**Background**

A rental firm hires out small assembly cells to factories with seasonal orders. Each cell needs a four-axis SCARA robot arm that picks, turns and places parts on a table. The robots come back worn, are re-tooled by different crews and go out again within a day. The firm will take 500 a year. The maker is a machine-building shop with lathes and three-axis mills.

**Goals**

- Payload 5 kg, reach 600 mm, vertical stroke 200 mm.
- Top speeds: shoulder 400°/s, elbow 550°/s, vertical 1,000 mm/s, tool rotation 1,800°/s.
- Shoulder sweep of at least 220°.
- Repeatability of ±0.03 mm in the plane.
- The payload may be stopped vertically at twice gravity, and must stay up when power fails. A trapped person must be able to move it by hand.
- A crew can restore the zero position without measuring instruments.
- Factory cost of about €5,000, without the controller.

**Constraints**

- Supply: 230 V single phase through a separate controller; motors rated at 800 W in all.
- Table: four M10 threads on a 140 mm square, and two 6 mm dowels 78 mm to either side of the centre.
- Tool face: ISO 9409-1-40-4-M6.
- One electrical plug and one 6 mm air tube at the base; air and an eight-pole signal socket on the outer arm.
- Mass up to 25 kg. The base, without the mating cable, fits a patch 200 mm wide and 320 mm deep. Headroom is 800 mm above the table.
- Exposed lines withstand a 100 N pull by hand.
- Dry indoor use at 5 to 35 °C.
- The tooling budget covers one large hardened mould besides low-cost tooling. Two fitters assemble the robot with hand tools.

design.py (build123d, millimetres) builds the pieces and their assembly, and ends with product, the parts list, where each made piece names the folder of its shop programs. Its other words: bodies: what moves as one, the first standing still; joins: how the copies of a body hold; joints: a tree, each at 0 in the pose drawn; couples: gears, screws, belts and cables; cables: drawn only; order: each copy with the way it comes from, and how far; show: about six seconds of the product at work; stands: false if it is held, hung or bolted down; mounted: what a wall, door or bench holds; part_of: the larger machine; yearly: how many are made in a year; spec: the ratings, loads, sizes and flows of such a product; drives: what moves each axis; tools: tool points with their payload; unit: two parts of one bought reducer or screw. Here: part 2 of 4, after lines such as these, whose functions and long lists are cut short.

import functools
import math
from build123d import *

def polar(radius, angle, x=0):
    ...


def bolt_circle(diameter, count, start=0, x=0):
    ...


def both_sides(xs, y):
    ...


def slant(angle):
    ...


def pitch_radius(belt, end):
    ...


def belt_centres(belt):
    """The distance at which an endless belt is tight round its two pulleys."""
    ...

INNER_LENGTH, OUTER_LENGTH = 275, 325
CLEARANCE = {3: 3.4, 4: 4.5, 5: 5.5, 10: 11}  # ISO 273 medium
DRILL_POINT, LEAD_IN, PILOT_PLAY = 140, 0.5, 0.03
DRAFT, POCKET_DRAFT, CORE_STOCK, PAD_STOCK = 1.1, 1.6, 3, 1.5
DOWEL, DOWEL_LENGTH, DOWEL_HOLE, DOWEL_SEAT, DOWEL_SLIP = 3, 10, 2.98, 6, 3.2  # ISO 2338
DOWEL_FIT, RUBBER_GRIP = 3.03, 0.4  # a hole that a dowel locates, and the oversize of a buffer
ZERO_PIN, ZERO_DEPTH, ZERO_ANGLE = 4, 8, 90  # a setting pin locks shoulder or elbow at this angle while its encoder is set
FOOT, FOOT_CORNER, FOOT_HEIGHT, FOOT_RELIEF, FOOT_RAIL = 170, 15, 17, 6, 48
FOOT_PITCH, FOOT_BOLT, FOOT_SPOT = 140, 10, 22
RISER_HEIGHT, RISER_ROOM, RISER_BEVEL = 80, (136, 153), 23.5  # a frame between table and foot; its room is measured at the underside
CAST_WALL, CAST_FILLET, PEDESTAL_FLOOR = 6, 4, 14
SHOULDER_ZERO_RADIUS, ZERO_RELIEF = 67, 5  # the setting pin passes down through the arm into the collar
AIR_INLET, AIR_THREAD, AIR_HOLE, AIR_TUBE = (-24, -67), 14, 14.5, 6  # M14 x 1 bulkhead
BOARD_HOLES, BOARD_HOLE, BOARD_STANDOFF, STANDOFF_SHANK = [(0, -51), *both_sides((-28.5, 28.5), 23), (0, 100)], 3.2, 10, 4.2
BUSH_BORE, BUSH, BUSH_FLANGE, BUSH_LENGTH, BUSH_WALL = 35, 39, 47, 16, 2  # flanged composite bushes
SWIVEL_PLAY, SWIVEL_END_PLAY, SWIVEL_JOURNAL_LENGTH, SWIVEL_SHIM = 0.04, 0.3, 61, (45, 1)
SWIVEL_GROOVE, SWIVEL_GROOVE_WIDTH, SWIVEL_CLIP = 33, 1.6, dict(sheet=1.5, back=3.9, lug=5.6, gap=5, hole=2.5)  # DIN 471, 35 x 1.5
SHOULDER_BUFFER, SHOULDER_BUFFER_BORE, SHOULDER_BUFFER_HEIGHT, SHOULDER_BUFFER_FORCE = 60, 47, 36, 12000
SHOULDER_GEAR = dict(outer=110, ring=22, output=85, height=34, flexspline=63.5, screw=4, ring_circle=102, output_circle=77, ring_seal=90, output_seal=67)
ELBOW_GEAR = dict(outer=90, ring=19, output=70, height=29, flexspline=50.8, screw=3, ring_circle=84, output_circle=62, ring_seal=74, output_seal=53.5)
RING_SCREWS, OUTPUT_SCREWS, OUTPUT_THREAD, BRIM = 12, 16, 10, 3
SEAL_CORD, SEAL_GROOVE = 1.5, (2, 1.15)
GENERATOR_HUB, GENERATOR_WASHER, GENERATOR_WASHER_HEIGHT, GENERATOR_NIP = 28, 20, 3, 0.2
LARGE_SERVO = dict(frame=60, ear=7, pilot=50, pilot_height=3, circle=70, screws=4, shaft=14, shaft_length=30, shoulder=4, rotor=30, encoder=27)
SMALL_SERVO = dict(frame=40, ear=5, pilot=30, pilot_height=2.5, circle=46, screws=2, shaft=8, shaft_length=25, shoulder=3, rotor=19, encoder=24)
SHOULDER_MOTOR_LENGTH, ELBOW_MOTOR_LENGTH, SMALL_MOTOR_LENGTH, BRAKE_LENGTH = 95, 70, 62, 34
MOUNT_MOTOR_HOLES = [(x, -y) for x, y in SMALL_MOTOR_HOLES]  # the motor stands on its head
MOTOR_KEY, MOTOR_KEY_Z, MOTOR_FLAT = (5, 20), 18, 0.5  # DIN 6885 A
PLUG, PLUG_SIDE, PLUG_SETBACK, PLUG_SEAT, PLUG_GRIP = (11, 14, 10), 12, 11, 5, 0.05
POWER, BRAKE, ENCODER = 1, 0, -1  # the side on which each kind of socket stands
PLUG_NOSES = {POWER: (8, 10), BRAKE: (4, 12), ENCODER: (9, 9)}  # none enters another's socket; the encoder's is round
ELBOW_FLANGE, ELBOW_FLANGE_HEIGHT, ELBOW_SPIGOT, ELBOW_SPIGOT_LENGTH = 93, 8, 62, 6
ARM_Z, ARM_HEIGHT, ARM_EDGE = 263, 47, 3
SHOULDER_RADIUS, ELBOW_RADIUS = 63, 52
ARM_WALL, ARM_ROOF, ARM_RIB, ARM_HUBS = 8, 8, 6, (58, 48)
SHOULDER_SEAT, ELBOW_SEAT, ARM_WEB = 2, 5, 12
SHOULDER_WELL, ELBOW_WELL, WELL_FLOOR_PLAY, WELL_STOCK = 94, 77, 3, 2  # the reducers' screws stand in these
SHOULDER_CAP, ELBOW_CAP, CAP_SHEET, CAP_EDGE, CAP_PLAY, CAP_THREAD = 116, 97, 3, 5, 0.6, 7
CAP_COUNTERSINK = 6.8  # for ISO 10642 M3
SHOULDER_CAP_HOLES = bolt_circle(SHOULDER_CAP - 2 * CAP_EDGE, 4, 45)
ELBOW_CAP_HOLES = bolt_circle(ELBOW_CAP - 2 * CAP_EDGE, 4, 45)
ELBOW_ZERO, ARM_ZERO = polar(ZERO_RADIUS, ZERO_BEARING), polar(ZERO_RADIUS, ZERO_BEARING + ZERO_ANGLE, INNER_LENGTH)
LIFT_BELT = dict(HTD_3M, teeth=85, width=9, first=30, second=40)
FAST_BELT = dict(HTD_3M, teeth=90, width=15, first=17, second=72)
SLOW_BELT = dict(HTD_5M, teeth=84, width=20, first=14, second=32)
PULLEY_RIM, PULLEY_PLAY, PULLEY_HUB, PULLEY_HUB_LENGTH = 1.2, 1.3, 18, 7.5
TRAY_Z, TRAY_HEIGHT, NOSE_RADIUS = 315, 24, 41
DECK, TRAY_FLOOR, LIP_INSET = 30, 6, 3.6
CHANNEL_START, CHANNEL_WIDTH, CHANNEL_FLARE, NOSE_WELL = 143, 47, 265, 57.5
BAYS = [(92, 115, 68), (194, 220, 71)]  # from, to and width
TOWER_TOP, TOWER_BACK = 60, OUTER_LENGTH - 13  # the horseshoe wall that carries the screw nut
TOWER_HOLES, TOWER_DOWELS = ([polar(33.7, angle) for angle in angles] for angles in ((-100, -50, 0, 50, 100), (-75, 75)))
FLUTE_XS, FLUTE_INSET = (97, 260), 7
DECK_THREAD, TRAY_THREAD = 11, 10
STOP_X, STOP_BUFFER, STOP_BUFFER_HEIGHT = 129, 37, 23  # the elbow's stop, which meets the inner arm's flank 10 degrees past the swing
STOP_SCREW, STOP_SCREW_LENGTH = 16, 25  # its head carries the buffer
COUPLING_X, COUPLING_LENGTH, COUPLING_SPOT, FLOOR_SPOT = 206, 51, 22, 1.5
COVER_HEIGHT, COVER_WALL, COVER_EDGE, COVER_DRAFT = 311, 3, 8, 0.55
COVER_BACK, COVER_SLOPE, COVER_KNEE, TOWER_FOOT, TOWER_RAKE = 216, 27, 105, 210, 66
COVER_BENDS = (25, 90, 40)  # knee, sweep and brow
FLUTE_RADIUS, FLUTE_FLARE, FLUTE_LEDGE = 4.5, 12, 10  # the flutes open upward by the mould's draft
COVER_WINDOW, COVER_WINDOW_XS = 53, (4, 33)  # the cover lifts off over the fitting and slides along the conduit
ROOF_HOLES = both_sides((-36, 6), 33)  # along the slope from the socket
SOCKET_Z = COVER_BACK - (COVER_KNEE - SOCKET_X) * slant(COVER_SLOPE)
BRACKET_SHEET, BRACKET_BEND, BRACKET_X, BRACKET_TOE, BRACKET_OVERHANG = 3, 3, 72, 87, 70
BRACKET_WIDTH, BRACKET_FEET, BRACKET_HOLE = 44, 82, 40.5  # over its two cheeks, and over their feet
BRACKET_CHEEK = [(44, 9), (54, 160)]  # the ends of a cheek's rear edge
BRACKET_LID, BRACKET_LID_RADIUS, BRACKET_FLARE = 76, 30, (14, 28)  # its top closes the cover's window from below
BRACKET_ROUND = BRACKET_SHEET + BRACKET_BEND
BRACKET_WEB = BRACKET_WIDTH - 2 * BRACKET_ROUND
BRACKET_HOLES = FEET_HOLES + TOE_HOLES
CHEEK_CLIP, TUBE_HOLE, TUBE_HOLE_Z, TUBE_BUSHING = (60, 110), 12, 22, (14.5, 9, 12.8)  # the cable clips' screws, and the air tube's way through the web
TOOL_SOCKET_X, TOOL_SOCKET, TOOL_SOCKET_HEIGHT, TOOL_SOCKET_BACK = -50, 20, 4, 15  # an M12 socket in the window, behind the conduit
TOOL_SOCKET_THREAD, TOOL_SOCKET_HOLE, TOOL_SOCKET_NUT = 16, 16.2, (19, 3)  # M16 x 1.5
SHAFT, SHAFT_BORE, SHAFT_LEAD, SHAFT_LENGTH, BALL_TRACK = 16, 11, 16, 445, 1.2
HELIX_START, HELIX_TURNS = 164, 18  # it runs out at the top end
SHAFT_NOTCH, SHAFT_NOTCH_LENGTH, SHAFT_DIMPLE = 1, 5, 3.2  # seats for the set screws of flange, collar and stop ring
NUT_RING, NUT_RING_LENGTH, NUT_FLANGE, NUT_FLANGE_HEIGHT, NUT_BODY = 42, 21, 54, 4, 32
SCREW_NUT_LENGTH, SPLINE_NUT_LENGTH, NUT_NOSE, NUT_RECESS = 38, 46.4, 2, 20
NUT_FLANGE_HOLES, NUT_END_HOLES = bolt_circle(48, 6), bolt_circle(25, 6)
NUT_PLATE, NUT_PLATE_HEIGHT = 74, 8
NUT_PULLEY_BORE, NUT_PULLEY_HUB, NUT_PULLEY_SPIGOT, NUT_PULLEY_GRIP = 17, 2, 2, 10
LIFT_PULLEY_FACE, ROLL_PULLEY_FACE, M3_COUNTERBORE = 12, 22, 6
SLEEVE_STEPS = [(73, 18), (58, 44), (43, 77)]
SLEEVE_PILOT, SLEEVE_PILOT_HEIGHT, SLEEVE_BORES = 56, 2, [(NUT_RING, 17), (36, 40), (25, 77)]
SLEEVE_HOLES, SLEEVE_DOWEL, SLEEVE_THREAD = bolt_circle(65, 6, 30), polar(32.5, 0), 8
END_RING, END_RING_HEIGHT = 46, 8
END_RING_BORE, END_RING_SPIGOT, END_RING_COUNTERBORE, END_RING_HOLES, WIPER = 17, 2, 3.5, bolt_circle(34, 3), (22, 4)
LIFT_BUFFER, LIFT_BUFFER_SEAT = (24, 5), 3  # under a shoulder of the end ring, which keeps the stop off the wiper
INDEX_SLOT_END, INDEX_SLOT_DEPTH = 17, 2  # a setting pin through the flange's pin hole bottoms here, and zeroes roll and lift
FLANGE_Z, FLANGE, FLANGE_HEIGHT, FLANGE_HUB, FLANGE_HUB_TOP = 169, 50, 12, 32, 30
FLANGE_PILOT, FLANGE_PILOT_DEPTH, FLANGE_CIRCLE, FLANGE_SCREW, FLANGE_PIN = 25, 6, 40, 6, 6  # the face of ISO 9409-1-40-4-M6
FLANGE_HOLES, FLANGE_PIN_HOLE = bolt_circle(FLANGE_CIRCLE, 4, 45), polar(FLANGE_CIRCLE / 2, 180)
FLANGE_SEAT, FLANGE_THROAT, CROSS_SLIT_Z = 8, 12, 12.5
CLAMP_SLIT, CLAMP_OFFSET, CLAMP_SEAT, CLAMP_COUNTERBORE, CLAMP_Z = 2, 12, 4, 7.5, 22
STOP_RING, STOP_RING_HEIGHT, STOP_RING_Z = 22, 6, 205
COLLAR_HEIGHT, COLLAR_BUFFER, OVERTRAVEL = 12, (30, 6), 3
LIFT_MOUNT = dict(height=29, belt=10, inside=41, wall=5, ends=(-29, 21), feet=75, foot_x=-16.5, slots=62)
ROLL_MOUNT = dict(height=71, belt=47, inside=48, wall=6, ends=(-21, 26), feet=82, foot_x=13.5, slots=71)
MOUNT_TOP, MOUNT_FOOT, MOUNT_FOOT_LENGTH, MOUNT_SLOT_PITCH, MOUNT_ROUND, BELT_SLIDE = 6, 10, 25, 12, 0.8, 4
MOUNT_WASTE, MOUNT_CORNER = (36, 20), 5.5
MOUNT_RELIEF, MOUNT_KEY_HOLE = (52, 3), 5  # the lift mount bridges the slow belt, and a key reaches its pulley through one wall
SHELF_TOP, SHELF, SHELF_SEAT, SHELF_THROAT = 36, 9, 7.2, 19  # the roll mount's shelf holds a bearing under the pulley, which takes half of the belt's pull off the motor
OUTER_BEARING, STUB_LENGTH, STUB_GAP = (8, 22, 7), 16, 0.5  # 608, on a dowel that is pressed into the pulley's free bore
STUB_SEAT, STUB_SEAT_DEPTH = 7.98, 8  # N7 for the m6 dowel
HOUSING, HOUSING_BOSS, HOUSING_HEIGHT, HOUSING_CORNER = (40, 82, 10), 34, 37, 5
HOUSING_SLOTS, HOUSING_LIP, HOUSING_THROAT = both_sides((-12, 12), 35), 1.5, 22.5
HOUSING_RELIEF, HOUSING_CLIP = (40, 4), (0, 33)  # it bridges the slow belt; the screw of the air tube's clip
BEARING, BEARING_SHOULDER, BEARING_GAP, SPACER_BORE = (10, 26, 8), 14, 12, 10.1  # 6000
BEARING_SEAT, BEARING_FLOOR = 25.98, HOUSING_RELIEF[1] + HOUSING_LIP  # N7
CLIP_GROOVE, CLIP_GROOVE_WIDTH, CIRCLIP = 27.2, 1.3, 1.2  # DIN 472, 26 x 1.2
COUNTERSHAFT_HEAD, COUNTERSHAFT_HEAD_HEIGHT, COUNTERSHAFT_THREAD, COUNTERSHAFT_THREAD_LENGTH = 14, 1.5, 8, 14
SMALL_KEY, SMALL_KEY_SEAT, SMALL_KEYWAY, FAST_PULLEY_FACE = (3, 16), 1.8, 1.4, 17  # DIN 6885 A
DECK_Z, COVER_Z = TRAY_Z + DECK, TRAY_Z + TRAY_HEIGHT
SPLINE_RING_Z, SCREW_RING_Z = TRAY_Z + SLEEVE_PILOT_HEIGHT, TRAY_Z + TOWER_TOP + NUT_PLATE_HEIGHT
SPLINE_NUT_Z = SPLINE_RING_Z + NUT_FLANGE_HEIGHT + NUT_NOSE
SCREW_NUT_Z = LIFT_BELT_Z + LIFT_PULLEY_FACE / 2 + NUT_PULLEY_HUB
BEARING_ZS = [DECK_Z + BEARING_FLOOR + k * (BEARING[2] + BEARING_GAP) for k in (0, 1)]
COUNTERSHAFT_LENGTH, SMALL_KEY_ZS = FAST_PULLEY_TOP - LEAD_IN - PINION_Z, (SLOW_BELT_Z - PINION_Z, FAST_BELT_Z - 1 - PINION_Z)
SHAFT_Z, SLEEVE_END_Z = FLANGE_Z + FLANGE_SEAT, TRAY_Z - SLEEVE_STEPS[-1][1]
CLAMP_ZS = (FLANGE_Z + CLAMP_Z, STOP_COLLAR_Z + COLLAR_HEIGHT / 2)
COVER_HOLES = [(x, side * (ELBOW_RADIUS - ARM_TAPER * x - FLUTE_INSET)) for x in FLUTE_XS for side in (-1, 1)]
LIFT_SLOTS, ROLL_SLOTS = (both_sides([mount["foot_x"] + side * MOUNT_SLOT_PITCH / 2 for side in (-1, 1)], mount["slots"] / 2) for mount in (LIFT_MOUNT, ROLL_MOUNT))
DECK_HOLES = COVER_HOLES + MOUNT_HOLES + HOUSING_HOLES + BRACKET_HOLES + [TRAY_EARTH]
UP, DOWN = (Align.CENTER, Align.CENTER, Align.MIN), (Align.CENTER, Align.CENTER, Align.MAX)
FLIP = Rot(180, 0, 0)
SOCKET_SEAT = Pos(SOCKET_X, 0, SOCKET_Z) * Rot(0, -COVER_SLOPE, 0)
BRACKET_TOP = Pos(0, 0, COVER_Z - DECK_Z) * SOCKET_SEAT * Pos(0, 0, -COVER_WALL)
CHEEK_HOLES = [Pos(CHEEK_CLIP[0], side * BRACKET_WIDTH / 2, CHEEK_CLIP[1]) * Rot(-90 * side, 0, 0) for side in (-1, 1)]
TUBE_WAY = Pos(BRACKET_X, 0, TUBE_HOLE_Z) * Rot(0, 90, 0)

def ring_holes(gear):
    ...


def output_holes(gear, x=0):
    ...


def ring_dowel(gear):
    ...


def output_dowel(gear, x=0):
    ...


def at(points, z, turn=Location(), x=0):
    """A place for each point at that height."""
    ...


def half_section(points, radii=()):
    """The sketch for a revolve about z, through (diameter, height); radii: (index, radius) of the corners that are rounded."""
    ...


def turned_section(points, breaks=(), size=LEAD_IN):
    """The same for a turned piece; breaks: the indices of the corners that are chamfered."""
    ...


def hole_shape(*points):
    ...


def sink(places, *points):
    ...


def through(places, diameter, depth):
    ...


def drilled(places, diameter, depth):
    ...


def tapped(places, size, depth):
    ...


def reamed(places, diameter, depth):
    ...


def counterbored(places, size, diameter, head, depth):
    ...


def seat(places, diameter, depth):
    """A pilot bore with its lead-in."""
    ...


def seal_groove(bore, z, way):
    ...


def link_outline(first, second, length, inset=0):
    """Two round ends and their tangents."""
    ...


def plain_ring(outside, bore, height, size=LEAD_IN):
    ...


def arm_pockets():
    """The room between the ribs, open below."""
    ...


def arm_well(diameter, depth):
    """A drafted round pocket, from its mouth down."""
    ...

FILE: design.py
def arm_body():
    """The casting as it is before machining, without the stock on its underside."""
    with BuildPart() as arm:
        extrude(link_outline(SHOULDER_RADIUS, ELBOW_RADIUS, INNER_LENGTH), amount=ARM_HEIGHT, taper=DRAFT)
        fillet(arm.edges().group_by(Axis.Z)[-1], ARM_EDGE)
        add(arm_pockets(), mode=Mode.SUBTRACT)
        add(Pos(0, 0, ARM_HEIGHT) * arm_well(SHOULDER_WELL, ARM_HEIGHT - SHOULDER_SEAT - ARM_WEB - WELL_STOCK), mode=Mode.SUBTRACT)
        add(Pos(INNER_LENGTH, 0, 0) * FLIP * arm_well(ELBOW_WELL, ARM_HEIGHT - ELBOW_SEAT - ARM_WEB - WELL_STOCK), mode=Mode.SUBTRACT)
    return arm.part


def make_inner_arm():
    shoulder, elbow = [(0, 0)], [(INNER_LENGTH, 0)]
    shoulder_floor, elbow_floor = SHOULDER_SEAT + ARM_WEB, ARM_HEIGHT - ELBOW_SEAT - ARM_WEB
    with BuildPart() as arm:
        add(arm_body())
        seat(at(shoulder, 0, FLIP), SHOULDER_GEAR["output"], SHOULDER_SEAT)
        seat(at(elbow, ARM_HEIGHT), ELBOW_GEAR["output"], ELBOW_SEAT)
        through(at(shoulder, ARM_HEIGHT), SHOULDER_WELL - WELL_FLOOR_PLAY, ARM_HEIGHT - shoulder_floor)
        through(at(elbow, 0, FLIP), ELBOW_WELL - WELL_FLOOR_PLAY, elbow_floor)
        through(at(output_holes(SHOULDER_GEAR), shoulder_floor), CLEARANCE[SHOULDER_GEAR["screw"]], ARM_WEB)
        through(at(output_holes(ELBOW_GEAR, INNER_LENGTH), elbow_floor, FLIP), CLEARANCE[ELBOW_GEAR["screw"]], ARM_WEB)
        reamed(at([output_dowel(SHOULDER_GEAR)], SHOULDER_SEAT, FLIP), DOWEL_HOLE, DOWEL_SEAT)
        reamed(at([output_dowel(ELBOW_GEAR, INNER_LENGTH)], ARM_HEIGHT - ELBOW_SEAT), DOWEL_HOLE, DOWEL_SEAT)
        through(at(shoulder, ARM_HEIGHT), SHOULDER_CAP + CAP_PLAY, CAP_SHEET)
        through(at(elbow, 0, FLIP), ELBOW_CAP + CAP_PLAY, CAP_SHEET)
        tapped(at(SHOULDER_CAP_HOLES, ARM_HEIGHT - CAP_SHEET), 3, CAP_THREAD)
        tapped(at(ELBOW_CAP_HOLES, CAP_SHEET, FLIP, INNER_LENGTH), 3, CAP_THREAD)
        through(at([ARM_ZERO], ARM_HEIGHT), ZERO_PIN, ARM_ROOF + CAST_FILLET)
        through(at([(SHOULDER_ZERO_RADIUS, 0)], 0, FLIP), ZERO_PIN, ARM_HEIGHT)
        drilled(at([(SHOULDER_ZERO_RADIUS, 0)], ARM_HEIGHT), ZERO_RELIEF, ARM_HEIGHT - 2 * ZERO_DEPTH)
    return arm.part


def arm_cap(diameter, holes):
    head, clear = CAP_COUNTERSINK, CLEARANCE[3]
    with BuildPart() as cap:
        Cylinder(diameter / 2, CAP_SHEET, align=UP)
        sink(at(holes, CAP_SHEET), (head, 0), (clear, (clear - head) / 2), (clear, -CAP_SHEET))
    return cap.part


def make_shoulder_cap():
    return arm_cap(SHOULDER_CAP, SHOULDER_CAP_HOLES)


def make_elbow_cap():
    return arm_cap(ELBOW_CAP, ELBOW_CAP_HOLES)


# The outer arm: a sand-cast tray, parted at its underside, under a moulded cover


def outer_outline(inset=0):
    return link_outline(ELBOW_RADIUS, NOSE_RADIUS, OUTER_LENGTH, inset)


def tray_pocket():
    """The channel for the belt, with the well at the nose, and two bays; a cross wall between them carries the stop."""
    with BuildSketch() as plan:
        for start, end, width in BAYS:
            with Locations(((start + end) / 2, 0)):
                Rectangle(end - start, width)
        with BuildLine():
            half, well = CHANNEL_WIDTH / 2, NOSE_WELL / 2
            Polyline((OUTER_LENGTH, well), (CHANNEL_FLARE, half), (CHANNEL_START, half), (CHANNEL_START, -half), (CHANNEL_FLARE, -half), (OUTER_LENGTH, -well))
            ThreePointArc((OUTER_LENGTH, -well), (OUTER_LENGTH + well, 0), (OUTER_LENGTH, well))
        make_face()
        fillet(plan.vertices().filter_by(lambda v: v.X < CHANNEL_FLARE + 1), CAST_FILLET + 1)
    with BuildPart() as pocket:
        extrude(plan.sketch.moved(Pos(0, 0, TRAY_FLOOR)), amount=TOWER_TOP, dir=(0, 0, 1), taper=-POCKET_DRAFT)
        fillet(pocket.edges().group_by(Axis.Z)[0], CAST_FILLET - 2)
    return pocket.part


def make_tray():
    gear, elbow, nose = ELBOW_GEAR, [(0, 0)], [(OUTER_LENGTH, 0)]
    with BuildPart() as tray:
        extrude(outer_outline(-TRAY_HEIGHT * slant(DRAFT)), amount=TRAY_HEIGHT, taper=DRAFT)
        extrude(outer_outline(LIP_INSET).moved(Pos(0, 0, TRAY_HEIGHT)), amount=TOWER_TOP - TRAY_HEIGHT)
        with Locations((TOWER_BACK, 0, DECK)):
            Box(2 * OUTER_LENGTH, 4 * ELBOW_RADIUS, TOWER_TOP, align=(Align.MAX, Align.CENTER, Align.MIN), mode=Mode.SUBTRACT)
        add(tray_pocket(), mode=Mode.SUBTRACT)
        seat(at(elbow, 0, FLIP), gear["outer"], gear["ring"])
        seat(at(elbow, DECK), ELBOW_SPIGOT, DECK)
        through(at(ring_holes(gear), DECK), CLEARANCE[gear["screw"]], DECK - gear["ring"])
        reamed(at([ring_dowel(gear)], DECK), DOWEL_HOLE, DOWEL_SEAT)
        through(at([(STOP_X, 0)], DECK), STOP_SCREW, DECK)
        reamed(at([ELBOW_ZERO], 0, FLIP), ZERO_PIN, ZERO_DEPTH)
        tapped(at(DECK_HOLES, DECK), 4, DECK_THREAD)
        tapped(at(TOWER_HOLES, TOWER_TOP, x=OUTER_LENGTH), 3, TRAY_THREAD)
        reamed(at(TOWER_DOWELS, TOWER_TOP, x=OUTER_LENGTH), DOWEL_HOLE, DOWEL_SEAT)
        seat(at(nose, 0, FLIP), SLEEVE_PILOT, TRAY_FLOOR + CAST_FILLET)
        tapped(at(SLEEVE_HOLES, 0, FLIP, OUTER_LENGTH), 3, TRAY_THREAD)
        reamed(at([SLEEVE_DOWEL], 0, FLIP, OUTER_LENGTH), DOWEL_HOLE, DOWEL_SEAT)
        sink(at([(COUPLING_X, 0)], TRAY_FLOOR), (COUPLING_SPOT, 0), (COUPLING_SPOT, -FLOOR_SPOT), (AIR_HOLE, -FLOOR_SPOT), (AIR_HOLE, -TRAY_FLOOR))
    return tray.part


def cover_form(inset):
    """The cover as a solid: its outside, or with inset the room within it."""
    rear, front = -2 * ELBOW_RADIUS, OUTER_LENGTH + 2 * NOSE_RADIUS
    bends = [(COVER_KNEE, COVER_BACK), (TOWER_FOOT, COVER_BACK), (TOWER_FOOT + (COVER_HEIGHT - COVER_BACK) / slant(TOWER_RAKE), COVER_HEIGHT)]
    with BuildSketch(Plane.XZ) as side:
        with BuildLine():
            Polyline((rear, -FLUTE_LEDGE), (rear, COVER_BACK - (COVER_KNEE - rear) * slant(COVER_SLOPE)), *bends, (front, COVER_HEIGHT), (front, -FLUTE_LEDGE), close=True)
        make_face()
        for corner, radius in zip(bends, COVER_BENDS):
            fillet(side.vertices().sort_by_distance((*corner, 0))[0], radius)
        if inset:
            offset(amount=-inset)
    with BuildSketch() as flute:
        radius, reach = FLUTE_RADIUS + inset, 2 * FLUTE_INSET
        mouth = radius / math.cos(math.radians(FLUTE_FLARE)) + reach * slant(FLUTE_FLARE)
        with BuildLine():
            ThreePointArc(polar(radius, -FLUTE_FLARE), (0, -radius), polar(radius, 180 + FLUTE_FLARE))
            Polyline(polar(radius, 180 + FLUTE_FLARE), (-mouth, reach), (mouth, reach), polar(radius, -FLUTE_FLARE))
        make_face()
    with BuildPart() as groove:
        extrude(flute.sketch, amount=COVER_HEIGHT, dir=(0, 0, 1), taper=-COVER_DRAFT)
    with BuildPart() as form:
        extrude(outer_outline(inset), amount=COVER_HEIGHT + 1, taper=COVER_DRAFT)
        extrude(side.sketch, amount=2 * ELBOW_RADIUS, both=True, mode=Mode.INTERSECT)
        roof = form.faces().filter_by(lambda f: f.normal_at().Z > 0.2)
        walls = form.faces().filter_by(lambda f: abs(f.normal_at().Z) < 0.2)
        fillet([edge for edge in roof.edges() if edge in walls.edges()], COVER_EDGE - inset)
        ledge = DECK - TRAY_HEIGHT if inset else FLUTE_LEDGE
        with Locations(*[Pos(x, y, ledge) * Rot(0, 0, 0 if y > 0 else 180) for x, y in COVER_HOLES]):
            add(groove.part, mode=Mode.SUBTRACT)
    return form.part


def cover_openings():
    """The holes that the mould forms: one for each screw in the flutes, and the window."""
    flare, (rear, front) = 2 * slant(1), COVER_WINDOW_XS
    with BuildPart() as pins:
        with Locations(*at(COVER_HOLES, FLUTE_LEDGE + 1)):
            add(hole_shape((CLEARANCE[4] + 6 * flare, 0), (CLEARANCE[4], -6)))
        with BuildSketch(Plane.XY.offset(SOCKET_Z - 40)):
            SlotCenterPoint(((rear + front) / 2, 0), (front, 0), COVER_WINDOW)
        extrude(amount=60, taper=-1)
    return pins.part


def make_cover():
    with BuildPart() as cover:
        add(cover_form(0))
        add(cover_form(COVER_WALL), mode=Mode.SUBTRACT)
        add(cover_openings(), mode=Mode.SUBTRACT)
        through([SOCKET_SEAT * place for place in at(ROOF_HOLES, 1)], CLEARANCE[3], COVER_WALL + 2)
    return cover.part


def bracket_line(inset=0):
    """The peak and the socket's seat from the side: on the bracket's outer face, or that far within it."""
    middle, x = (BRACKET_TOP * Pos(0, 0, -inset)).position, BRACKET_X - inset
    return [(x, middle.Z + (x - middle.X) * slant(COVER_SLOPE)), (middle.X, middle.Z)]


def bracket_lid():
    """The wide part of the bracket's top, from the socket's axis."""
    edge = [(-BRACKET_OVERHANG, BRACKET_LID / 2), (BRACKET_FLARE[0], BRACKET_LID / 2), (BRACKET_FLARE[1], BRACKET_WEB / 2)]
    with BuildSketch() as lid:
        Polygon(*[(x, -y) for x, y in edge], *edge[::-1], align=None)
        fillet(lid.vertices().group_by(Axis.X)[1], BRACKET_ROUND)
        fillet(lid.vertices().group_by(Axis.X)[0], BRACKET_LID_RADIUS)
    return lid.sketch


def folded(plane, corners, bends):
    """A section through the bracket's sheet; bends: the outer and the inner corner of each."""
    with BuildSketch(plane) as section:
        with BuildLine():
            Polyline(*corners, close=True)
        make_face()
        for pair in bends:
            for index, radius in zip(pair, (BRACKET_ROUND, BRACKET_BEND)):
                fillet(section.vertices().sort_by_distance((*corners[index], 0))[0], radius)
    return section.sketch


def make_conduit_bracket():
    """A channel on three feet, with the lid folded back over it."""
    sheet, root, half, ((heel, low), (brow, high)) = BRACKET_SHEET, BRACKET_X - BRACKET_ROUND, BRACKET_WIDTH / 2, BRACKET_CHEEK
    web = [(BRACKET_TOE, sheet), (BRACKET_X, sheet), *bracket_line(), *bracket_line(sheet)[::-1], (BRACKET_X - sheet, 0), (BRACKET_TOE, 0)]
    side = [(half - sheet, high), (half - sheet, 0), (BRACKET_FEET / 2, 0), (BRACKET_FEET / 2, sheet), (half, sheet), (half, high)]
    with BuildPart() as cheeks:
        extrude(folded(Plane.YZ.offset(heel), side, [(1, 4)]), amount=root - heel, dir=(1, 0, 0))
        with BuildSketch(Plane.XZ):
            Polygon((heel, low), (brow, high), (heel, high), align=None)
        extrude(amount=half, both=True, mode=Mode.SUBTRACT)
        mirror(about=Plane.XZ)
    with BuildPart() as bracket:
        extrude(folded(Plane.XZ, web, [(6, 1), (2, 5)]), amount=BRACKET_WEB / 2, both=True)
        with BuildSketch(Plane.XY.offset(low)):  # the bends between web and cheeks
            with Locations((root, 0)):
                SlotCenterToCenter(BRACKET_WEB, 2 * BRACKET_ROUND, rotation=90)
                SlotCenterToCenter(BRACKET_WEB, 2 * BRACKET_BEND, rotation=90, mode=Mode.SUBTRACT)
                Rectangle(BRACKET_WIDTH, BRACKET_FEET, align=(Align.MAX, Align.CENTER), mode=Mode.SUBTRACT)
        extrude(amount=high - low)
        add(cheeks.part)
        extrude(BRACKET_TOP * bracket_lid(), amount=-sheet)
        through(at(BRACKET_HOLES, sheet), CLEARANCE[4], sheet)
        through([TUBE_WAY], TUBE_HOLE, sheet)
        through(CHEEK_HOLES, 4, sheet)
        through([BRACKET_TOP], BRACKET_HOLE, sheet)
        through([BRACKET_TOP * Pos(TOOL_SOCKET_X, 0, 0)], TOOL_SOCKET_HOLE, sheet)
        through([BRACKET_TOP * place for place in at(ROOF_HOLES, 0)], 3, sheet)
    return bracket.part


# Lift and roll


def make_sleeve():
    (first, first_end), (second, second_end), (third, end) = SLEEVE_STEPS
    (ring, ring_end), (room, room_end), (throat, _) = SLEEVE_BORES
    pilot, top = SLEEVE_PILOT - PILOT_PLAY, SLEEVE_PILOT_HEIGHT
    outside = [(third, -end), (third, -second_end), (second, -second_end), (second, -first_end), (first, -first_end), (first, 0), (pilot, 0), (pilot, top)]
    inside = [(ring, top), (ring, -ring_end), (room, -ring_end), (room, -room_end), (throat, -room_end), (throat, -end)]
    with BuildPart() as sleeve:
        revolve(turned_section([*outside, *inside], (0, 2, 4, 5, 7, 8, 13)), Axis.Z)
        through(at(SLEEVE_HOLES, 0), CLEARANCE[3], first_end)
        drilled(at([SLEEVE_DOWEL], 0), DOWEL_SLIP, DOWEL_SEAT)
        tapped(at(NUT_FLANGE_HOLES, top), 3, SLEEVE_THREAD)
        tapped(at(END_RING_HOLES, -end, FLIP), 3, SLEEVE_THREAD)
    return sleeve.part


def make_end_ring():
    """The wiper goes in from above and the buffer from below, with a shoulder between them."""
    spigot, top, low, (wiper, depth) = SLEEVE_BORES[-1][0] - PILOT_PLAY, END_RING_SPIGOT, -END_RING_HEIGHT, WIPER
    outside = [(END_RING, low), (END_RING, 0), (spigot, 0), (spigot, top)]
    wiper_seat = [(wiper, top), (wiper, top - depth), (END_RING_BORE, top - depth)]
    buffer_seat = [(END_RING_BORE, low + LIFT_BUFFER_SEAT), (LIFT_BUFFER[0], low + LIFT_BUFFER_SEAT), (LIFT_BUFFER[0], low)]
    with BuildPart() as ring:
        revolve(turned_section([*outside, *wiper_seat, *buffer_seat], (0, 1, 3, 4, 9)), Axis.Z)
        counterbored(at(END_RING_HOLES, low, FLIP), 3, M3_COUNTERBORE, END_RING_COUNTERBORE, END_RING_HEIGHT)
        with BuildSketch(Plane.XY.offset(low)):
            SlotCenterPoint((-END_RING / 2, 0), (-INDEX_SLOT_END, 0), FLANGE_PIN)
        extrude(amount=INDEX_SLOT_DEPTH, mode=Mode.SUBTRACT)
    return ring.part


def make_nut_plate():
    """Two dowels hold it on the axis of the sleeve's pilot."""
    top = NUT_PLATE_HEIGHT
    with BuildPart() as plate:
        revolve(turned_section([(NUT_PLATE, 0), (NUT_PLATE, top), (NUT_RING, top), (NUT_RING, 0)], range(4)), Axis.Z)
        through(at(TOWER_HOLES, top), CLEARANCE[3], top)
        through(at(TOWER_DOWELS, top), DOWEL_FIT, top)
        through(at(NUT_FLANGE_HOLES, top), 3, top)
    return plate.part


def pulley_diameter(belt, end):
    return 2 * (pitch_radius(belt, end) - belt["land"])


def pulley_teeth(belt, end, z=0):
    """The outline of the HTD pulley at one end of a belt, at that height."""
    tips, step = pulley_diameter(belt, end) / 2, 360 / belt[end]
    flank = [(tips - belt["depth"], belt["floor"] / 2), (tips + belt["tip"], belt["mouth"] / 2)]
    with BuildSketch() as groove:
        Polygon(*[(x, -y) for x, y in flank], *flank[::-1], align=None)
        fillet(groove.vertices().group_by(Axis.X)[0], belt["root"])
    with BuildSketch() as sector:
        Circle(tips)
        add(groove.sketch, mode=Mode.SUBTRACT)
        fillet(sector.vertices().filter_by(lambda v: math.hypot(v.X, v.Y) > tips - 0.01), belt["tip"])
        Polygon((0, 0), polar(2 * tips, -step / 2), polar(2 * tips, step / 2), align=None, mode=Mode.INTERSECT)
    rim = sector.edges().sort_by(Axis.X)[2:]
    with BuildSketch(Plane.XY.offset(z)) as outline:
        make_face([Rot(0, 0, k * step) * edge for k in range(belt[end]) for edge in rim])
    return outline.sketch


def nut_pulley(belt, face):
    """From the nut's end, which its spigot enters."""
    spigot, top = NUT_RECESS - PILOT_PLAY, NUT_PULLEY_HUB + face
    hub = [(spigot, -NUT_PULLEY_SPIGOT), (spigot, 0), (NUT_BODY, 0), (NUT_BODY, top), (NUT_PULLEY_BORE, top), (NUT_PULLEY_BORE, -NUT_PULLEY_SPIGOT)]
    with BuildPart() as pulley:
        revolve(turned_section(hub, (0, 2)), Axis.Z)
        extrude(pulley_teeth(belt, "second", NUT_PULLEY_HUB), amount=face)
        through([Pos(0, 0, top)], NUT_PULLEY_BORE, top)
        counterbored(at(NUT_END_HOLES, top), 3, M3_COUNTERBORE, top - NUT_PULLEY_GRIP, top)
    return pulley.part


def make_screw_nut_pulley():
    return nut_pulley(LIFT_BELT, LIFT_PULLEY_FACE)


def make_spline_nut_pulley():
    return nut_pulley(SLOW_BELT, ROLL_PULLEY_FACE)


def mount_section(mount, stock=0):
    """A hat from its end, with stock on its soles and its top. The roll mount has a shelf, and the lift mount a relief."""
    inner, outer, toe = mount["inside"] / 2, mount["inside"] / 2 + mount["wall"], mount["feet"] / 2
    top, ceiling, (relief, rise) = mount["height"] + stock, mount["height"] - MOUNT_TOP, MOUNT_RELIEF
    heel = [(inner, rise), (relief / 2, rise), (relief / 2, -stock)] if mount is LIFT_MOUNT else [(inner, -stock)]
    side = [(inner, ceiling), *heel, (toe, -stock), (toe, MOUNT_FOOT), (outer, MOUNT_FOOT), (outer, top)]
    with BuildSketch(Plane.YZ) as section:
        Polygon(*side, *[(-y, z) for y, z in side[::-1]], align=None)
        if mount is ROLL_MOUNT:
            with Locations((0, SHELF_TOP - SHELF / 2)):
                Rectangle(mount["inside"], SHELF)
        fillet(section.vertices(), MOUNT_ROUND)
    return section.sketch


def foot_waste(mount):
    """What is milled off the feet, so that they clear the cover's flutes over the whole slide."""
    (length, width), foot_x = MOUNT_WASTE, mount["foot_x"]
    with BuildSketch() as waste:
        with Locations(*both_sides([foot_x - math.copysign(MOUNT_FOOT_LENGTH + length, foot_x) / 2], (mount["inside"] + width) / 2 + mount["wall"])):
            RectangleRounded(length, width, MOUNT_CORNER)
    return waste.sketch


def motor_mount(mount, slots):
    """It slides in its slots to tension the belt."""
    (rear, front), top = mount["ends"], mount["height"]
    with BuildPart() as hat:
        extrude(Pos(rear, 0, 0) * mount_section(mount, MOUNT_ROUND), amount=front - rear, dir=(1, 0, 0))
        split(bisect_by=Plane.XY, keep=Keep.TOP)
        split(bisect_by=Plane.XY.offset(top), keep=Keep.BOTTOM)
        with BuildSketch():
            add(foot_waste(mount))
            with Locations(*slots):
                SlotCenterToCenter(BELT_SLIDE, CLEARANCE[4])
        extrude(amount=MOUNT_FOOT + MOUNT_ROUND, mode=Mode.SUBTRACT)
        seat([Pos(0, 0, top)], SMALL_SERVO["pilot"], MOUNT_TOP)
        through(at(MOUNT_MOTOR_HOLES, top), 4, MOUNT_TOP)
    return hat.part


def key_hole():
    """Where the lift pulley's second set screw is reached."""
    return Pos(0, -LIFT_MOUNT["inside"] / 2 - LIFT_MOUNT["wall"], LIFT_MOUNT["belt"] + pulley_screws(LIFT_BELT)[1].position.Z) * Rot(90, 0, 0)


def make_lift_motor_mount():
    with BuildPart() as mount:
        add(motor_mount(LIFT_MOUNT, LIFT_SLOTS))
        through([key_hole()], MOUNT_KEY_HOLE, LIFT_MOUNT["wall"] + 2 * MOUNT_ROUND)
    return mount.part


def make_roll_motor_mount():
    """The bearing's seat is bored in line with the motor's pilot. The bearing floats just above its lip, so the motor alone locates the shaft."""
    with BuildPart() as mount:
        add(motor_mount(ROLL_MOUNT, ROLL_SLOTS))
        through([Pos(0, 0, SHELF_TOP)], OUTER_BEARING[1], SHELF_SEAT)
        through([Pos(0, 0, SHELF_TOP)], SHELF_THROAT, SHELF)
    return mount.part


CLIP_GROOVE_Z = BEARING_ZS[1] + BEARING[2] - DECK_Z


def make_countershaft_housing():
    length, width, thickness = HOUSING
    with BuildPart() as housing:
        with BuildSketch():
            RectangleRounded(length, width, HOUSING_CORNER)
            with Locations(*HOUSING_SLOTS):
                SlotCenterToCenter(BELT_SLIDE, CLEARANCE[4], mode=Mode.SUBTRACT)
        extrude(amount=thickness)
        Cylinder(HOUSING_BOSS / 2, HOUSING_HEIGHT, align=UP)
        seat([Pos(0, 0, HOUSING_HEIGHT)], BEARING_SEAT, HOUSING_HEIGHT - BEARING_FLOOR)
        Box(length, *HOUSING_RELIEF, align=UP, mode=Mode.SUBTRACT)
        through([Pos(0, 0, BEARING_FLOOR)], HOUSING_THROAT, HOUSING_LIP)
        through(at([HOUSING_CLIP], thickness), 4, thickness)
        through([Pos(0, 0, CLIP_GROOVE_Z + CLIP_GROOVE_WIDTH)], CLIP_GROOVE, CLIP_GROOVE_WIDTH)
    return housing.part


def key_outline(key, plane):
    with BuildSketch(plane) as outline:
        SlotOverall(key[1], key[0], rotation=90)
    return outline.sketch


def make_countershaft():
    """From the shoulder of its head; the nut at its other end clamps pulleys, bearings and spacer."""
    body, top, thread = BEARING[0], COUNTERSHAFT_LENGTH, COUNTERSHAFT_THREAD
    end, under = top + COUNTERSHAFT_THREAD_LENGTH, -COUNTERSHAFT_HEAD_HEIGHT
    outside = [(COUNTERSHAFT_HEAD, under), (COUNTERSHAFT_HEAD, 0), (body, 0), (body, top), (thread, top), (thread, end), (0, end), (0, under)]
    with BuildPart() as shaft:
        revolve(turned_section(outside, (0, 3, 5)), Axis.Z)
        for z in SMALL_KEY_ZS:
            extrude(key_outline(SMALL_KEY, Plane.YZ.offset(body / 2 - SMALL_KEY_SEAT).shift_origin((body / 2 - SMALL_KEY_SEAT, 0, z))), amount=body, mode=Mode.SUBTRACT)
    return shaft.part


def make_bearing_spacer():
    return plain_ring(BEARING_SHOULDER, SPACER_BORE, BEARING_GAP, 0.3)


def clamp_screw_place(z):
    return Pos(CLAMP_OFFSET, -CLAMP_SEAT, z) * Rot(90, 0, 0)


def set_screw_place(z):
    return Pos(0, -FLANGE_HUB / 2, z) * Rot(90, 0, 0)


def clamp(z, low):
    """The slit of a hub from that height up, the holes of the screw across it, and that of the set screw, which enters a notch in the shaft."""
    with Locations((0, 0, low)):
        Box(FLANGE_HUB, CLAMP_SLIT, FLANGE_HUB_TOP, align=(Align.MIN, Align.CENTER, Align.MIN), mode=Mode.SUBTRACT)
    sink([clamp_screw_place(z)], (CLAMP_COUNTERBORE, SHAFT), (CLAMP_COUNTERBORE, 0), (CLEARANCE[4], 0), (CLEARANCE[4], -CLAMP_SEAT), (4, -CLAMP_SEAT), (4, -SHAFT - CLAMP_SEAT))
    through([set_screw_place(z)], 4, FLANGE_HUB / 2)

def make_tool_flange():
    """A cross slit frees half of the hub, so that the clamp leaves face and pilot whole."""
    outside = [(FLANGE, 0), (FLANGE, FLANGE_HEIGHT), (FLANGE_HUB, FLANGE_HEIGHT), (FLANGE_HUB, FLANGE_HUB_TOP)]
    socket = [(SHAFT, FLANGE_HUB_TOP), (SHAFT, FLANGE_SEAT), (FLANGE_THROAT, FLANGE_SEAT)]
    pilot = [(FLANGE_THROAT, FLANGE_PILOT_DEPTH), (FLANGE_PILOT, FLANGE_PILOT_DEPTH), (FLANGE_PILOT, 0)]
    with BuildPart() as flange:
        revolve(turned_section([*outside, *socket, *pilot], (0, 1, 3, 4, 9), 2 * LEAD_IN), Axis.Z)
        with Locations((0, 0, CROSS_SLIT_Z)):
            Box(FLANGE, FLANGE, CLAMP_SLIT, align=(Align.MIN, Align.CENTER, Align.MIN), mode=Mode.SUBTRACT)
        clamp(CLAMP_Z, CROSS_SLIT_Z)
        through(at(FLANGE_HOLES, FLANGE_HEIGHT), FLANGE_SCREW, FLANGE_HEIGHT)
        through(at([FLANGE_PIN_HOLE], FLANGE_HEIGHT), FLANGE_PIN, FLANGE_HEIGHT)
    return flange.part


def make_stop_collar():
    with BuildPart() as collar:
        revolve(turned_section([(FLANGE_HUB, 0), (FLANGE_HUB, COLLAR_HEIGHT), (SHAFT, COLLAR_HEIGHT), (SHAFT, 0)], range(4)), Axis.Z)
        clamp(COLLAR_HEIGHT / 2, 0)
    return collar.part


STOP_RING_SCREWS = [Rot(0, 0, angle) * Pos(STOP_RING / 2, 0, STOP_RING_HEIGHT / 2) * Rot(0, 90, 0) for angle in (0, -90)]


def make_stop_ring():
    bore = SHAFT + 0.05
    with BuildPart() as ring:
        revolve(turned_section([(STOP_RING, 0), (STOP_RING, STOP_RING_HEIGHT), (bore, STOP_RING_HEIGHT), (bore, 0)], range(4)), Axis.Z)
        through(STOP_RING_SCREWS, 3, STOP_RING / 2)
    return ring.part


# Standard fasteners

CAP_HEAD = {3: (5.5, 2.5), 4: (7, 3), 5: (8.5, 4), 10: (16, 8), 16: (24, 14)}  # ISO 4762: head and key
BUTTON_HEAD = {3: (5.7, 1.65, 2), 4: (7.6, 2.2, 2.5)}  # ISO 7380: head, height and key
COUNTERSUNK_HEAD = {3: 6.72}  # ISO 10642
WASHER = {4: (4.3, 9, 0.8), 8: (8.4, 16, 1.6), 10: (10.5, 20, 2)}  # ISO 7089


def hexagon(flats, z):
    with BuildSketch(Plane.XY.offset(z)) as outline:
        RegularPolygon(flats / 2, 6, major_radius=False)
    return outline.sketch


def socket_screw(size, length, head, key, depth):
    """head: its outline from the shank to the top."""
    tip, top = min(0.12 * size, 0.6), head[-1][1]
    with BuildPart() as screw:
        revolve(half_section([(0, -length), (size - 2 * tip, -length), (size, tip - length), *head, (0, top)]), Axis.Z)
        extrude(hexagon(key, top), amount=-depth, mode=Mode.SUBTRACT)
    return screw.part


@functools.cache
def make_cap_screw(size, length):
    head, key = CAP_HEAD[size]
    return socket_screw(size, length, [(size, 0), (head, 0), (head, 0.9 * size), (head - 0.18 * size, size)], key, 0.55 * size)


@functools.cache
def make_button_screw(size, length):
    head, height, key = BUTTON_HEAD[size]
    return socket_screw(size, length, [(size, 0), (head, 0), (head, 0.15 * height), (0.9 * head, 0.4 * height), (0.5 * head, height)], key, 0.6 * height)


def make_foot_bolt():
    """Drawn down to the table's face, without the thread that enters the table"""
    return make_cap_screw(FOOT_BOLT, RISER_HEIGHT + FOOT_HEIGHT + WASHER[FOOT_BOLT][2])


def make_countersunk_screw(size, length):
    head = COUNTERSUNK_HEAD[size]
    return socket_screw(size, length, [(size, (size - head) / 2), (head, 0)], 2, 1.2)


@functools.cache
def make_set_screw(size, length):
    return socket_screw(size, length, [(size, 0)], size / 2, 0.4 * length)


def tube(outside, bore, height):
    with BuildPart() as ring:
        Cylinder(outside / 2, height, align=UP)
        Hole(bore / 2)
    return ring.part


@functools.cache
def make_washer(size):
    bore, outside, thickness = WASHER[size]
    return tube(outside, bore, thickness)


@functools.cache
def make_nut(thread, flats, height):
    with BuildPart() as nut:
        extrude(hexagon(flats, 0), amount=height)
        Hole(thread / 2)
    return nut.part


def make_lock_nut():
    """ISO 7040 M8"""
    thread, flats, metal, height = COUNTERSHAFT_THREAD, 13, 6.8, 9.2
    with BuildPart() as nut:
        extrude(hexagon(flats, 0), amount=metal)
        with Locations((0, 0, metal)):
            Cone(flats / 2 - 0.4, flats / 2 - 1.3, height - metal, align=UP)
        Hole(thread / 2)
    return nut.part


@functools.cache
def make_dowel(size=DOWEL, length=DOWEL_LENGTH):
    with BuildPart() as pin:
        Cylinder(size / 2, length, align=UP)
        chamfer(pin.edges().filter_by(GeomType.CIRCLE), size / 10)
    return pin.part


@functools.cache
def make_key(key):
    """Form A, lying on x = 0 along z."""
    with BuildPart() as bar:
        extrude(key_outline(key, Plane.YZ), amount=key[0])
    return bar.part


def make_board_standoff():
    return tube(STANDOFF_SHANK, 3, BOARD_STANDOFF)


def make_o_ring(bore):
    with BuildPart() as ring:
        Torus((bore + SEAL_CORD) / 2, SEAL_CORD / 2)
    return ring.part


BEARING_LANDS = {BEARING: (15.1, 21), OUTER_BEARING: (12.5, 17.5)}  # where the inner ring ends and the outer begins


def make_bearing_inner(bearing):
    return tube(BEARING_LANDS[bearing][0], bearing[0], bearing[2])


def make_bearing_outer(bearing):
    (_, outside, width), (inner, land) = bearing, BEARING_LANDS[bearing]
    shield, recess = inner + 0.2, 0.3
    shields = [(land, width), (land, width - recess), (shield, width - recess), (shield, recess), (land, recess), (land, 0)]
    with BuildPart() as ring:
        revolve(half_section([(outside, 0), (outside, width), *shields]), Axis.Z)
    return ring.part


def make_swivel_bush():
    """From the underside of its flange."""
    low = BUSH_WALL - BUSH_LENGTH
    outside = [(BUSH - 0.7, low), (BUSH, low + 1), (BUSH, 0), (BUSH_FLANGE, 0), (BUSH_FLANGE, BUSH_WALL)]
    with BuildPart() as bush:
        revolve(half_section([*outside, (BUSH_BORE, BUSH_WALL), (BUSH_BORE, low)], [(5, 0.9 * BUSH_WALL)]), Axis.Z)
    return bush.part


def make_swivel_shim():
    return tube(SWIVEL_SHIM[0], BUSH_BORE, SWIVEL_SHIM[1])


def make_swivel_circlip():
    sheet, back, lug, gap, hole = SWIVEL_CLIP.values()
    root = SWIVEL_GROOVE / 2
    with BuildPart() as clip:
        with BuildSketch():
            with Locations((0, 0.2 * back)):
                Circle(root + 0.8 * back)
            Rectangle(3 * gap, root + lug, align=(Align.CENTER, Align.MAX))
            Circle(root + lug, mode=Mode.INTERSECT)
            Circle(root, mode=Mode.SUBTRACT)
            Rectangle(gap, root + lug, align=(Align.CENTER, Align.MAX), mode=Mode.SUBTRACT)
            with Locations(*[(side * gap, -root - hole) for side in (-1, 1)]):
                Circle(hole / 2, mode=Mode.SUBTRACT)
        extrude(amount=sheet)
    return clip.part


def make_circlip():
    with BuildPart() as clip:
        with BuildSketch():
            Circle(CLIP_GROOVE / 2)
            with Locations((0, -0.5)):
                Circle(CLIP_GROOVE / 2 - 2.2, mode=Mode.SUBTRACT)
            with Locations((-3.8, -10.6), (3.8, -10.6)):
                Circle(1.9)
                Circle(1, mode=Mode.SUBTRACT)
            Rectangle(3, CLIP_GROOVE, align=(Align.CENTER, Align.MAX), mode=Mode.SUBTRACT)
        extrude(amount=CIRCLIP)
    return clip.part


def make_wiper():
    outside, height = WIPER[0] + 0.2, WIPER[1]  # its rubber jacket is oversize
    with BuildPart() as wiper:
        revolve(half_section([(outside, 0), (outside, height), (SHAFT + 2, height), (SHAFT + 2, height / 2), (SHAFT, 1), (SHAFT, 0)]), Axis.Z)
    return wiper.part


# Urethane buffers


def make_shoulder_buffer():
    return plain_ring(SHOULDER_BUFFER, SHOULDER_BUFFER_BORE, SHOULDER_BUFFER_HEIGHT, 2 * LEAD_IN)


def make_stop_buffer():
    return plain_ring(STOP_BUFFER, CAP_HEAD[STOP_SCREW][0] - RUBBER_GRIP, STOP_BUFFER_HEIGHT, 2 * LEAD_IN)


def make_lift_buffer():
    return tube(LIFT_BUFFER[0] + RUBBER_GRIP, END_RING_BORE, LIFT_BUFFER[1])


def make_collar_buffer():
    return tube(COLLAR_BUFFER[0], SHAFT - RUBBER_GRIP, COLLAR_BUFFER[1])


# Strain wave reducers, from the brim; teeth and rollers are not drawn


def roller_track(gear, play):
    middle, wall = (BRIM + gear["ring"]) / 2 + 1, gear["output"] + play
    return [(wall, middle - 3), (wall + 6, middle), (wall, middle + 3)]


def make_flexspline(gear):
    cup, top, rim = gear["flexspline"], gear["height"] - 1, gear["outer"] - PILOT_PLAY
    brim = [(rim - 2 * LEAD_IN, 0), (rim, LEAD_IN), (rim, BRIM), (gear["output"] - 4, BRIM), (gear["output"] - 4, BRIM - 1.2), (cup - 1, BRIM - 1.2)]
    with BuildPart() as hat:
        revolve(half_section([*brim, (cup - 1, top), (cup - 3, top), (cup - 3, BRIM - 2.2), (gear["ring_seal"] - 4, BRIM - 2.2), (gear["ring_seal"] - 4, 0)]), Axis.Z)
        seal_groove(gear["ring_seal"], 0, 1)
        through(at(ring_holes(gear), BRIM), CLEARANCE[gear["screw"]], BRIM)
    return hat.part


def make_reducer_ring(gear):
    rim, bore = gear["outer"] - PILOT_PLAY, gear["output"] + 0.2
    with BuildPart() as ring:
        revolve(turned_section([(rim, BRIM), (rim, gear["ring"]), (bore, gear["ring"]), *roller_track(gear, 0.2)[::-1], (bore, BRIM)], (1,), 0.3), Axis.Z)
        through(at(ring_holes(gear), gear["ring"]), CLEARANCE[gear["screw"]], gear["ring"])
    return ring.part


def make_circular_spline(gear, dowel):
    outside, top, teeth = gear["output"], gear["height"], gear["flexspline"] - 0.6
    section = [(outside, BRIM + 1), *roller_track(gear, 0), (outside, top), (teeth, top), (teeth, top - 10), (teeth + 4, top - 10), (teeth + 4, BRIM + 1)]
    with BuildPart() as spline:
        revolve(turned_section(section, (4,), 0.3), Axis.Z)
        seal_groove(gear["output_seal"], top, -1)
        through(at(output_holes(gear), top), gear["screw"], OUTPUT_THREAD)
        through(at([dowel], top), DOWEL_SLIP, DOWEL_SEAT)
    return spline.part


def make_wave_generator(gear, motor_gap):
    """From the motor's face, which lies motor_gap under the brim."""
    servo, cam, top = LARGE_SERVO, gear["flexspline"] - 3.4, motor_gap + gear["height"] - 1.5
    floor, well = servo["shaft_length"] + GENERATOR_NIP, GENERATOR_WASHER + 1
    outside = [(GENERATOR_HUB, servo["shoulder"]), (GENERATOR_HUB, top - 9), (cam, top - 9), (cam, top)]
    with BuildPart() as generator:
        revolve(turned_section([*outside, (well, top), (well, floor), (servo["shaft"], floor), (servo["shaft"], servo["shoulder"])], (0, 3)), Axis.Z)
        Box(servo["shaft"] / 2 + 2.3, MOTOR_KEY[0], floor, align=(Align.MIN, Align.CENTER, Align.MIN), mode=Mode.SUBTRACT)
    return generator.part


# AC servos: the shaft points along +z, the sockets along +x


def socket_place(servo, end, kind):
    """Where a plug seats, near the end of a housing."""
    return Plane((servo["frame"] / 2 + PLUG_SEAT, kind * PLUG_SIDE, PLUG_SETBACK - end), x_dir=(0, 1, 0), z_dir=(1, 0, 0)).location


def plug_key(kind, plane, grip=0):
    width, length = (size + grip for size in PLUG_NOSES[kind])
    with BuildSketch(plane) as outline:
        if kind == ENCODER:
            Circle(width / 2)
            with Locations((LEAD_IN, 0)):  # its flat
                Rectangle(width, length, mode=Mode.INTERSECT)
        else:
            Rectangle(width, length)
            chamfer(outline.vertices().group_by(Axis.X)[0], width / 4)
    return outline.sketch


def motor_housing(servo, start, end, kind, room):
    """A length of the square housing, relieved at its corners for the screws, with its socket and the room inside."""
    socket = socket_place(servo, end, kind)
    with BuildPart() as housing:
        with BuildSketch(Plane.XY.offset(-start)):
            Rectangle(servo["frame"], servo["frame"])
            with PolarLocations(servo["circle"] / 2 + 5, 4, 45):
                RectangleRounded(19, 10, 4, mode=Mode.SUBTRACT)
        extrude(amount=start - end)
        with Locations(socket):
            Box(PLUG[0], PLUG[1], PLUG_SEAT + 0.1, align=DOWN)
        extrude(plug_key(kind, Plane(socket)), amount=-4, mode=Mode.SUBTRACT)
        sink([Pos(0, 0, -start)], *room)
    return housing.part


def make_stator(servo, length):
    neck, gap = servo["shaft"] + 3.1, servo["rotor"] + 1
    with BuildPart() as stator:
        with BuildSketch():
            Rectangle(servo["frame"], servo["frame"])
            Circle(servo["circle"] / 2 + 4, mode=Mode.INTERSECT)
        extrude(amount=-servo["ear"])
        Cylinder((servo["pilot"] - PILOT_PLAY) / 2, servo["pilot_height"], align=UP)
        through(at(bolt_circle(servo["circle"], servo["screws"], 45), 0), CLEARANCE[4], servo["ear"])
        add(motor_housing(servo, servo["ear"], length, POWER, [(neck, 0), (neck, -1)]))
        sink([Location()], (neck, servo["pilot_height"]), (neck, -12), (gap, -12), (gap, 10 - length), (neck, 10 - length), (neck, -length))
    return stator.part


def make_encoder(servo):
    return motor_housing(servo, 0, servo["encoder"], ENCODER, [(servo["rotor"] + 1, 0), (servo["rotor"] + 1, -12)])


def make_brake():
    neck = SMALL_SERVO["shaft"] + 3.1
    return motor_housing(SMALL_SERVO, 0, BRAKE_LENGTH, BRAKE, [(neck, 0), (neck, -4), (30, -4), (30, -9), (neck, -9), (neck, -BRAKE_LENGTH)])


def make_rotor(servo, length, brake=0):
    """Shaft, magnets, the brake's disc and the encoder's disc."""
    shaft, tip, journal, core, tail = servo["shaft"], servo["shaft_length"], servo["shaft"] + 3, servo["rotor"], -length - brake
    front = [(0, tip), (shaft - 1, tip), (shaft, tip - 0.5), (shaft, servo["shoulder"]), (journal, servo["shoulder"])]
    magnets = [(journal, -12.1), (core, -12.1), (core, 10.1 - length), (journal, 10.1 - length)]
    disc = [(journal, -length - 4.2), (29, -length - 4.2), (29, -length - 8.8), (journal, -length - 8.8)] if brake else []
    with BuildPart() as rotor:
        revolve(half_section([*front, *magnets, *disc, (journal, tail - 4), (core - 1, tail - 4), (core - 1, tail - 6), (0, tail - 6)]), Axis.Z)
        if servo is LARGE_SERVO:
            extrude(key_outline(MOTOR_KEY, Plane((shaft / 2 - 3, 0, MOTOR_KEY_Z), x_dir=(0, 1, 0), z_dir=(1, 0, 0))), amount=shaft, mode=Mode.SUBTRACT)
            through([Pos(0, 0, tip)], 5, 12)
        else:
            with Locations((shaft / 2 - MOTOR_FLAT, 0, servo["shoulder"] + 2)):
                Box(shaft, shaft, tip, align=(Align.MIN, Align.CENTER, Align.MIN), mode=Mode.SUBTRACT)
    return rotor.part


@functools.cache
def make_plug(kind):
    """A keyed angle plug; its cable leaves along y, at either end."""
    with BuildPart() as plug:
        Box(*PLUG, align=UP)
        chamfer(plug.edges().group_by(Axis.Z)[-1], 1)
        extrude(plug_key(kind, Plane.XY, PLUG_GRIP), amount=-4)
    return plug.part


# Screw-spline set


def make_shaft():
    track = SHAFT / 2 + BALL_TRACK / 3
    with BuildPart() as turn:
        with BuildLine() as path:
            Helix(SHAFT_LEAD, SHAFT_LEAD, track)
        with BuildSketch(Plane.XZ):
            with Locations((track, 0)):
                Circle(BALL_TRACK - 0.1)
        sweep(path=path.line, is_frenet=True)
    with BuildPart() as shaft:
        revolve(turned_section([(SHAFT, 0), (SHAFT, SHAFT_LENGTH), (SHAFT_BORE, SHAFT_LENGTH), (SHAFT_BORE, 0)], (0, 1)), Axis.Z)
        with PolarLocations(track, 4, 45):
            Cylinder(BALL_TRACK, SHAFT_LENGTH, align=UP, mode=Mode.SUBTRACT)
        for k in range(HELIX_TURNS):
            add(Pos(0, 0, HELIX_START + k * SHAFT_LEAD) * Rot(0, 0, 45) * turn.part, mode=Mode.SUBTRACT)
        with Locations(*[(0, SHAFT_NOTCH - SHAFT / 2, z - SHAFT_Z) for z in CLAMP_ZS]):
            Box(SHAFT, SHAFT, SHAFT_NOTCH_LENGTH, align=(Align.CENTER, Align.MAX, Align.CENTER), mode=Mode.SUBTRACT)
        through([Pos(0, 0, STOP_RING_Z - SHAFT_Z) * place for place in STOP_RING_SCREWS], SHAFT_DIMPLE, (STOP_RING - SHAFT) / 2 + SHAFT_NOTCH)
    return shaft.part


def nut_race(z, play):
    return [(NUT_BODY + play, z - 2), (NUT_BODY + 4 + play, z), (NUT_BODY + play, z + 2)]


def make_nut_ring():
    """The support bearing's outer ring, from the underside of its flange."""
    low, bore = NUT_FLANGE_HEIGHT - NUT_RING_LENGTH, NUT_BODY + 0.1
    outside = [(NUT_RING - PILOT_PLAY, low), (NUT_RING - PILOT_PLAY, 0), (NUT_FLANGE, 0), (NUT_FLANGE, NUT_FLANGE_HEIGHT), (bore, NUT_FLANGE_HEIGHT)]
    with BuildPart() as ring:
        revolve(turned_section([*outside, *nut_race(-2, 0.1)[::-1], *nut_race(low + 5, 0.1)[::-1], (bore, low)], (0, 3)), Axis.Z)
        through(at(NUT_FLANGE_HOLES, NUT_FLANGE_HEIGHT), CLEARANCE[3], NUT_FLANGE_HEIGHT)
    return ring.part


def rotary_nut(low, high, pulley_end):
    """The turning part of a nut, from the underside of its ring's flange."""
    bore = SHAFT + 0.1
    outside = [(NUT_BODY, low), *nut_race(NUT_FLANGE_HEIGHT - NUT_RING_LENGTH + 5, 0), *nut_race(-2, 0), (NUT_BODY, high)]
    with BuildPart() as nut:
        revolve(turned_section([*outside, (bore, high), (bore, low)], (0, 7)), Axis.Z)
        through([pulley_end], NUT_RECESS, NUT_PULLEY_SPIGOT + LEAD_IN)
        through([pulley_end * place for place in at(NUT_END_HOLES, 0)], 3, 8)
    return nut.part


def make_screw_nut():
    low = SCREW_NUT_Z - SCREW_RING_Z
    return rotary_nut(low, low + SCREW_NUT_LENGTH, Pos(0, 0, low) * FLIP)


def make_spline_nut():
    high = SPLINE_NUT_Z - SPLINE_RING_Z
    with BuildPart() as nut:
        add(rotary_nut(high - SPLINE_NUT_LENGTH, high, Pos(0, 0, high)))
        with Locations((0, 0, high - SPLINE_NUT_LENGTH + 4)):
            with PolarLocations(SHAFT / 2 + BALL_TRACK / 3, 4, 45):  # the four rows of balls
                Cylinder(BALL_TRACK - 0.05, SPLINE_NUT_LENGTH - 10, align=UP)
    return nut.part


# Belts and stock pulleys, from the middle of the belt


def make_belt(belt):
    span, back = belt_centres(belt), belt["back"]
    r1, r2 = (pitch_radius(belt, end) for end in ("first", "second"))
    lean = math.asin((r1 - r2) / span)
    run, wrap = span * math.cos(lean), r2 * (math.pi - 2 * lean)

    def point(s, h):
        """s along the pitch line from the top of the first pulley, h outside it."""
        if s < run:
            return (r1 + h) * math.sin(lean) + s * math.cos(lean), (r1 + h) * math.cos(lean) - s * math.sin(lean)
        if s < run + wrap:
            return polar(r2 + h, math.degrees(math.pi / 2 - lean - (s - run) / r2), span)
        if s < 2 * run + wrap:
            x, y = point(2 * run + wrap - s - 1e-9, h)
            return x, -y
        return polar(r1 + h, math.degrees(lean - math.pi / 2 - (s - 2 * run - wrap) / r1))

    tooth = [(-u, depth) for u, depth in belt["tooth"][::-1]] + belt["tooth"]
    (x1, y1), (x2, y2) = point(0, back), point(run, back)
    with BuildPart() as loop:
        with BuildSketch():
            with BuildLine():
                Line((x1, y1), (x2, y2))
                ThreePointArc((x2, y2), (span + r2 + back, 0), (x2, -y2))
                Line((x2, -y2), (x1, -y1))
                ThreePointArc((x1, -y1), (-r1 - back, 0), (x1, y1))
            make_face()
            inside = [point((k + 0.5) * belt["pitch"] + u, -belt["land"] - depth) for k in range(belt["teeth"]) for u, depth in tooth]
            Polygon(*reversed(inside), align=None, mode=Mode.SUBTRACT)
        extrude(amount=belt["width"] / 2, both=True)
    return loop.part


def flanged_pulley(belt, bore, hub, hub_top):
    half, rim = (belt["width"] + PULLEY_PLAY) / 2, pulley_diameter(belt, "first") + 4
    with BuildPart() as pulley:
        extrude(pulley_teeth(belt, "first"), amount=half, both=True)
        with Locations((0, 0, half), (0, 0, -half - PULLEY_RIM)):
            Cylinder(rim / 2, PULLEY_RIM, align=UP)
        with Locations((0, 0, half)):
            Cylinder(hub / 2, hub_top - half, align=UP)
        Hole(bore / 2)
    return pulley.part


def pulley_screws(belt):
    """The tops of a motor pulley's two set screws: one on the shaft's flat, one beside it."""
    z = (belt["width"] + PULLEY_PLAY + PULLEY_HUB_LENGTH) / 2 + PULLEY_RIM
    return [Rot(0, 0, angle) * Pos(PULLEY_HUB / 2 - flat, 0, z) * Rot(0, 90, 0) for angle, flat in ((0, MOTOR_FLAT), (90, 0))]


def make_motor_pulley(belt):
    with BuildPart() as pulley:
        add(flanged_pulley(belt, SMALL_SERVO["shaft"], PULLEY_HUB, (belt["width"] + PULLEY_PLAY) / 2 + PULLEY_RIM + PULLEY_HUB_LENGTH))
        through([place * Pos(0, 0, 1) for place in pulley_screws(belt)], 4, PULLEY_HUB / 2)
    return pulley.part


def make_roll_motor_pulley():
    """Its bore steps down beyond the motor's shaft, to grip the stub."""
    with BuildPart() as pulley:
        add(make_motor_pulley(FAST_BELT))
        with BuildSketch(Plane.XY.offset(-(FAST_BELT["width"] + PULLEY_PLAY) / 2 - PULLEY_RIM)):
            Circle(SMALL_SERVO["shaft"] / 2)
            Circle(STUB_SEAT / 2, mode=Mode.SUBTRACT)
        extrude(amount=STUB_SEAT_DEPTH)
    return pulley.part


def keyway():
    Box(BEARING[0] / 2 + SMALL_KEYWAY, SMALL_KEY[0], 4 * COUNTERSHAFT_LENGTH, align=(Align.MIN, Align.CENTER, Align.CENTER), mode=Mode.SUBTRACT)
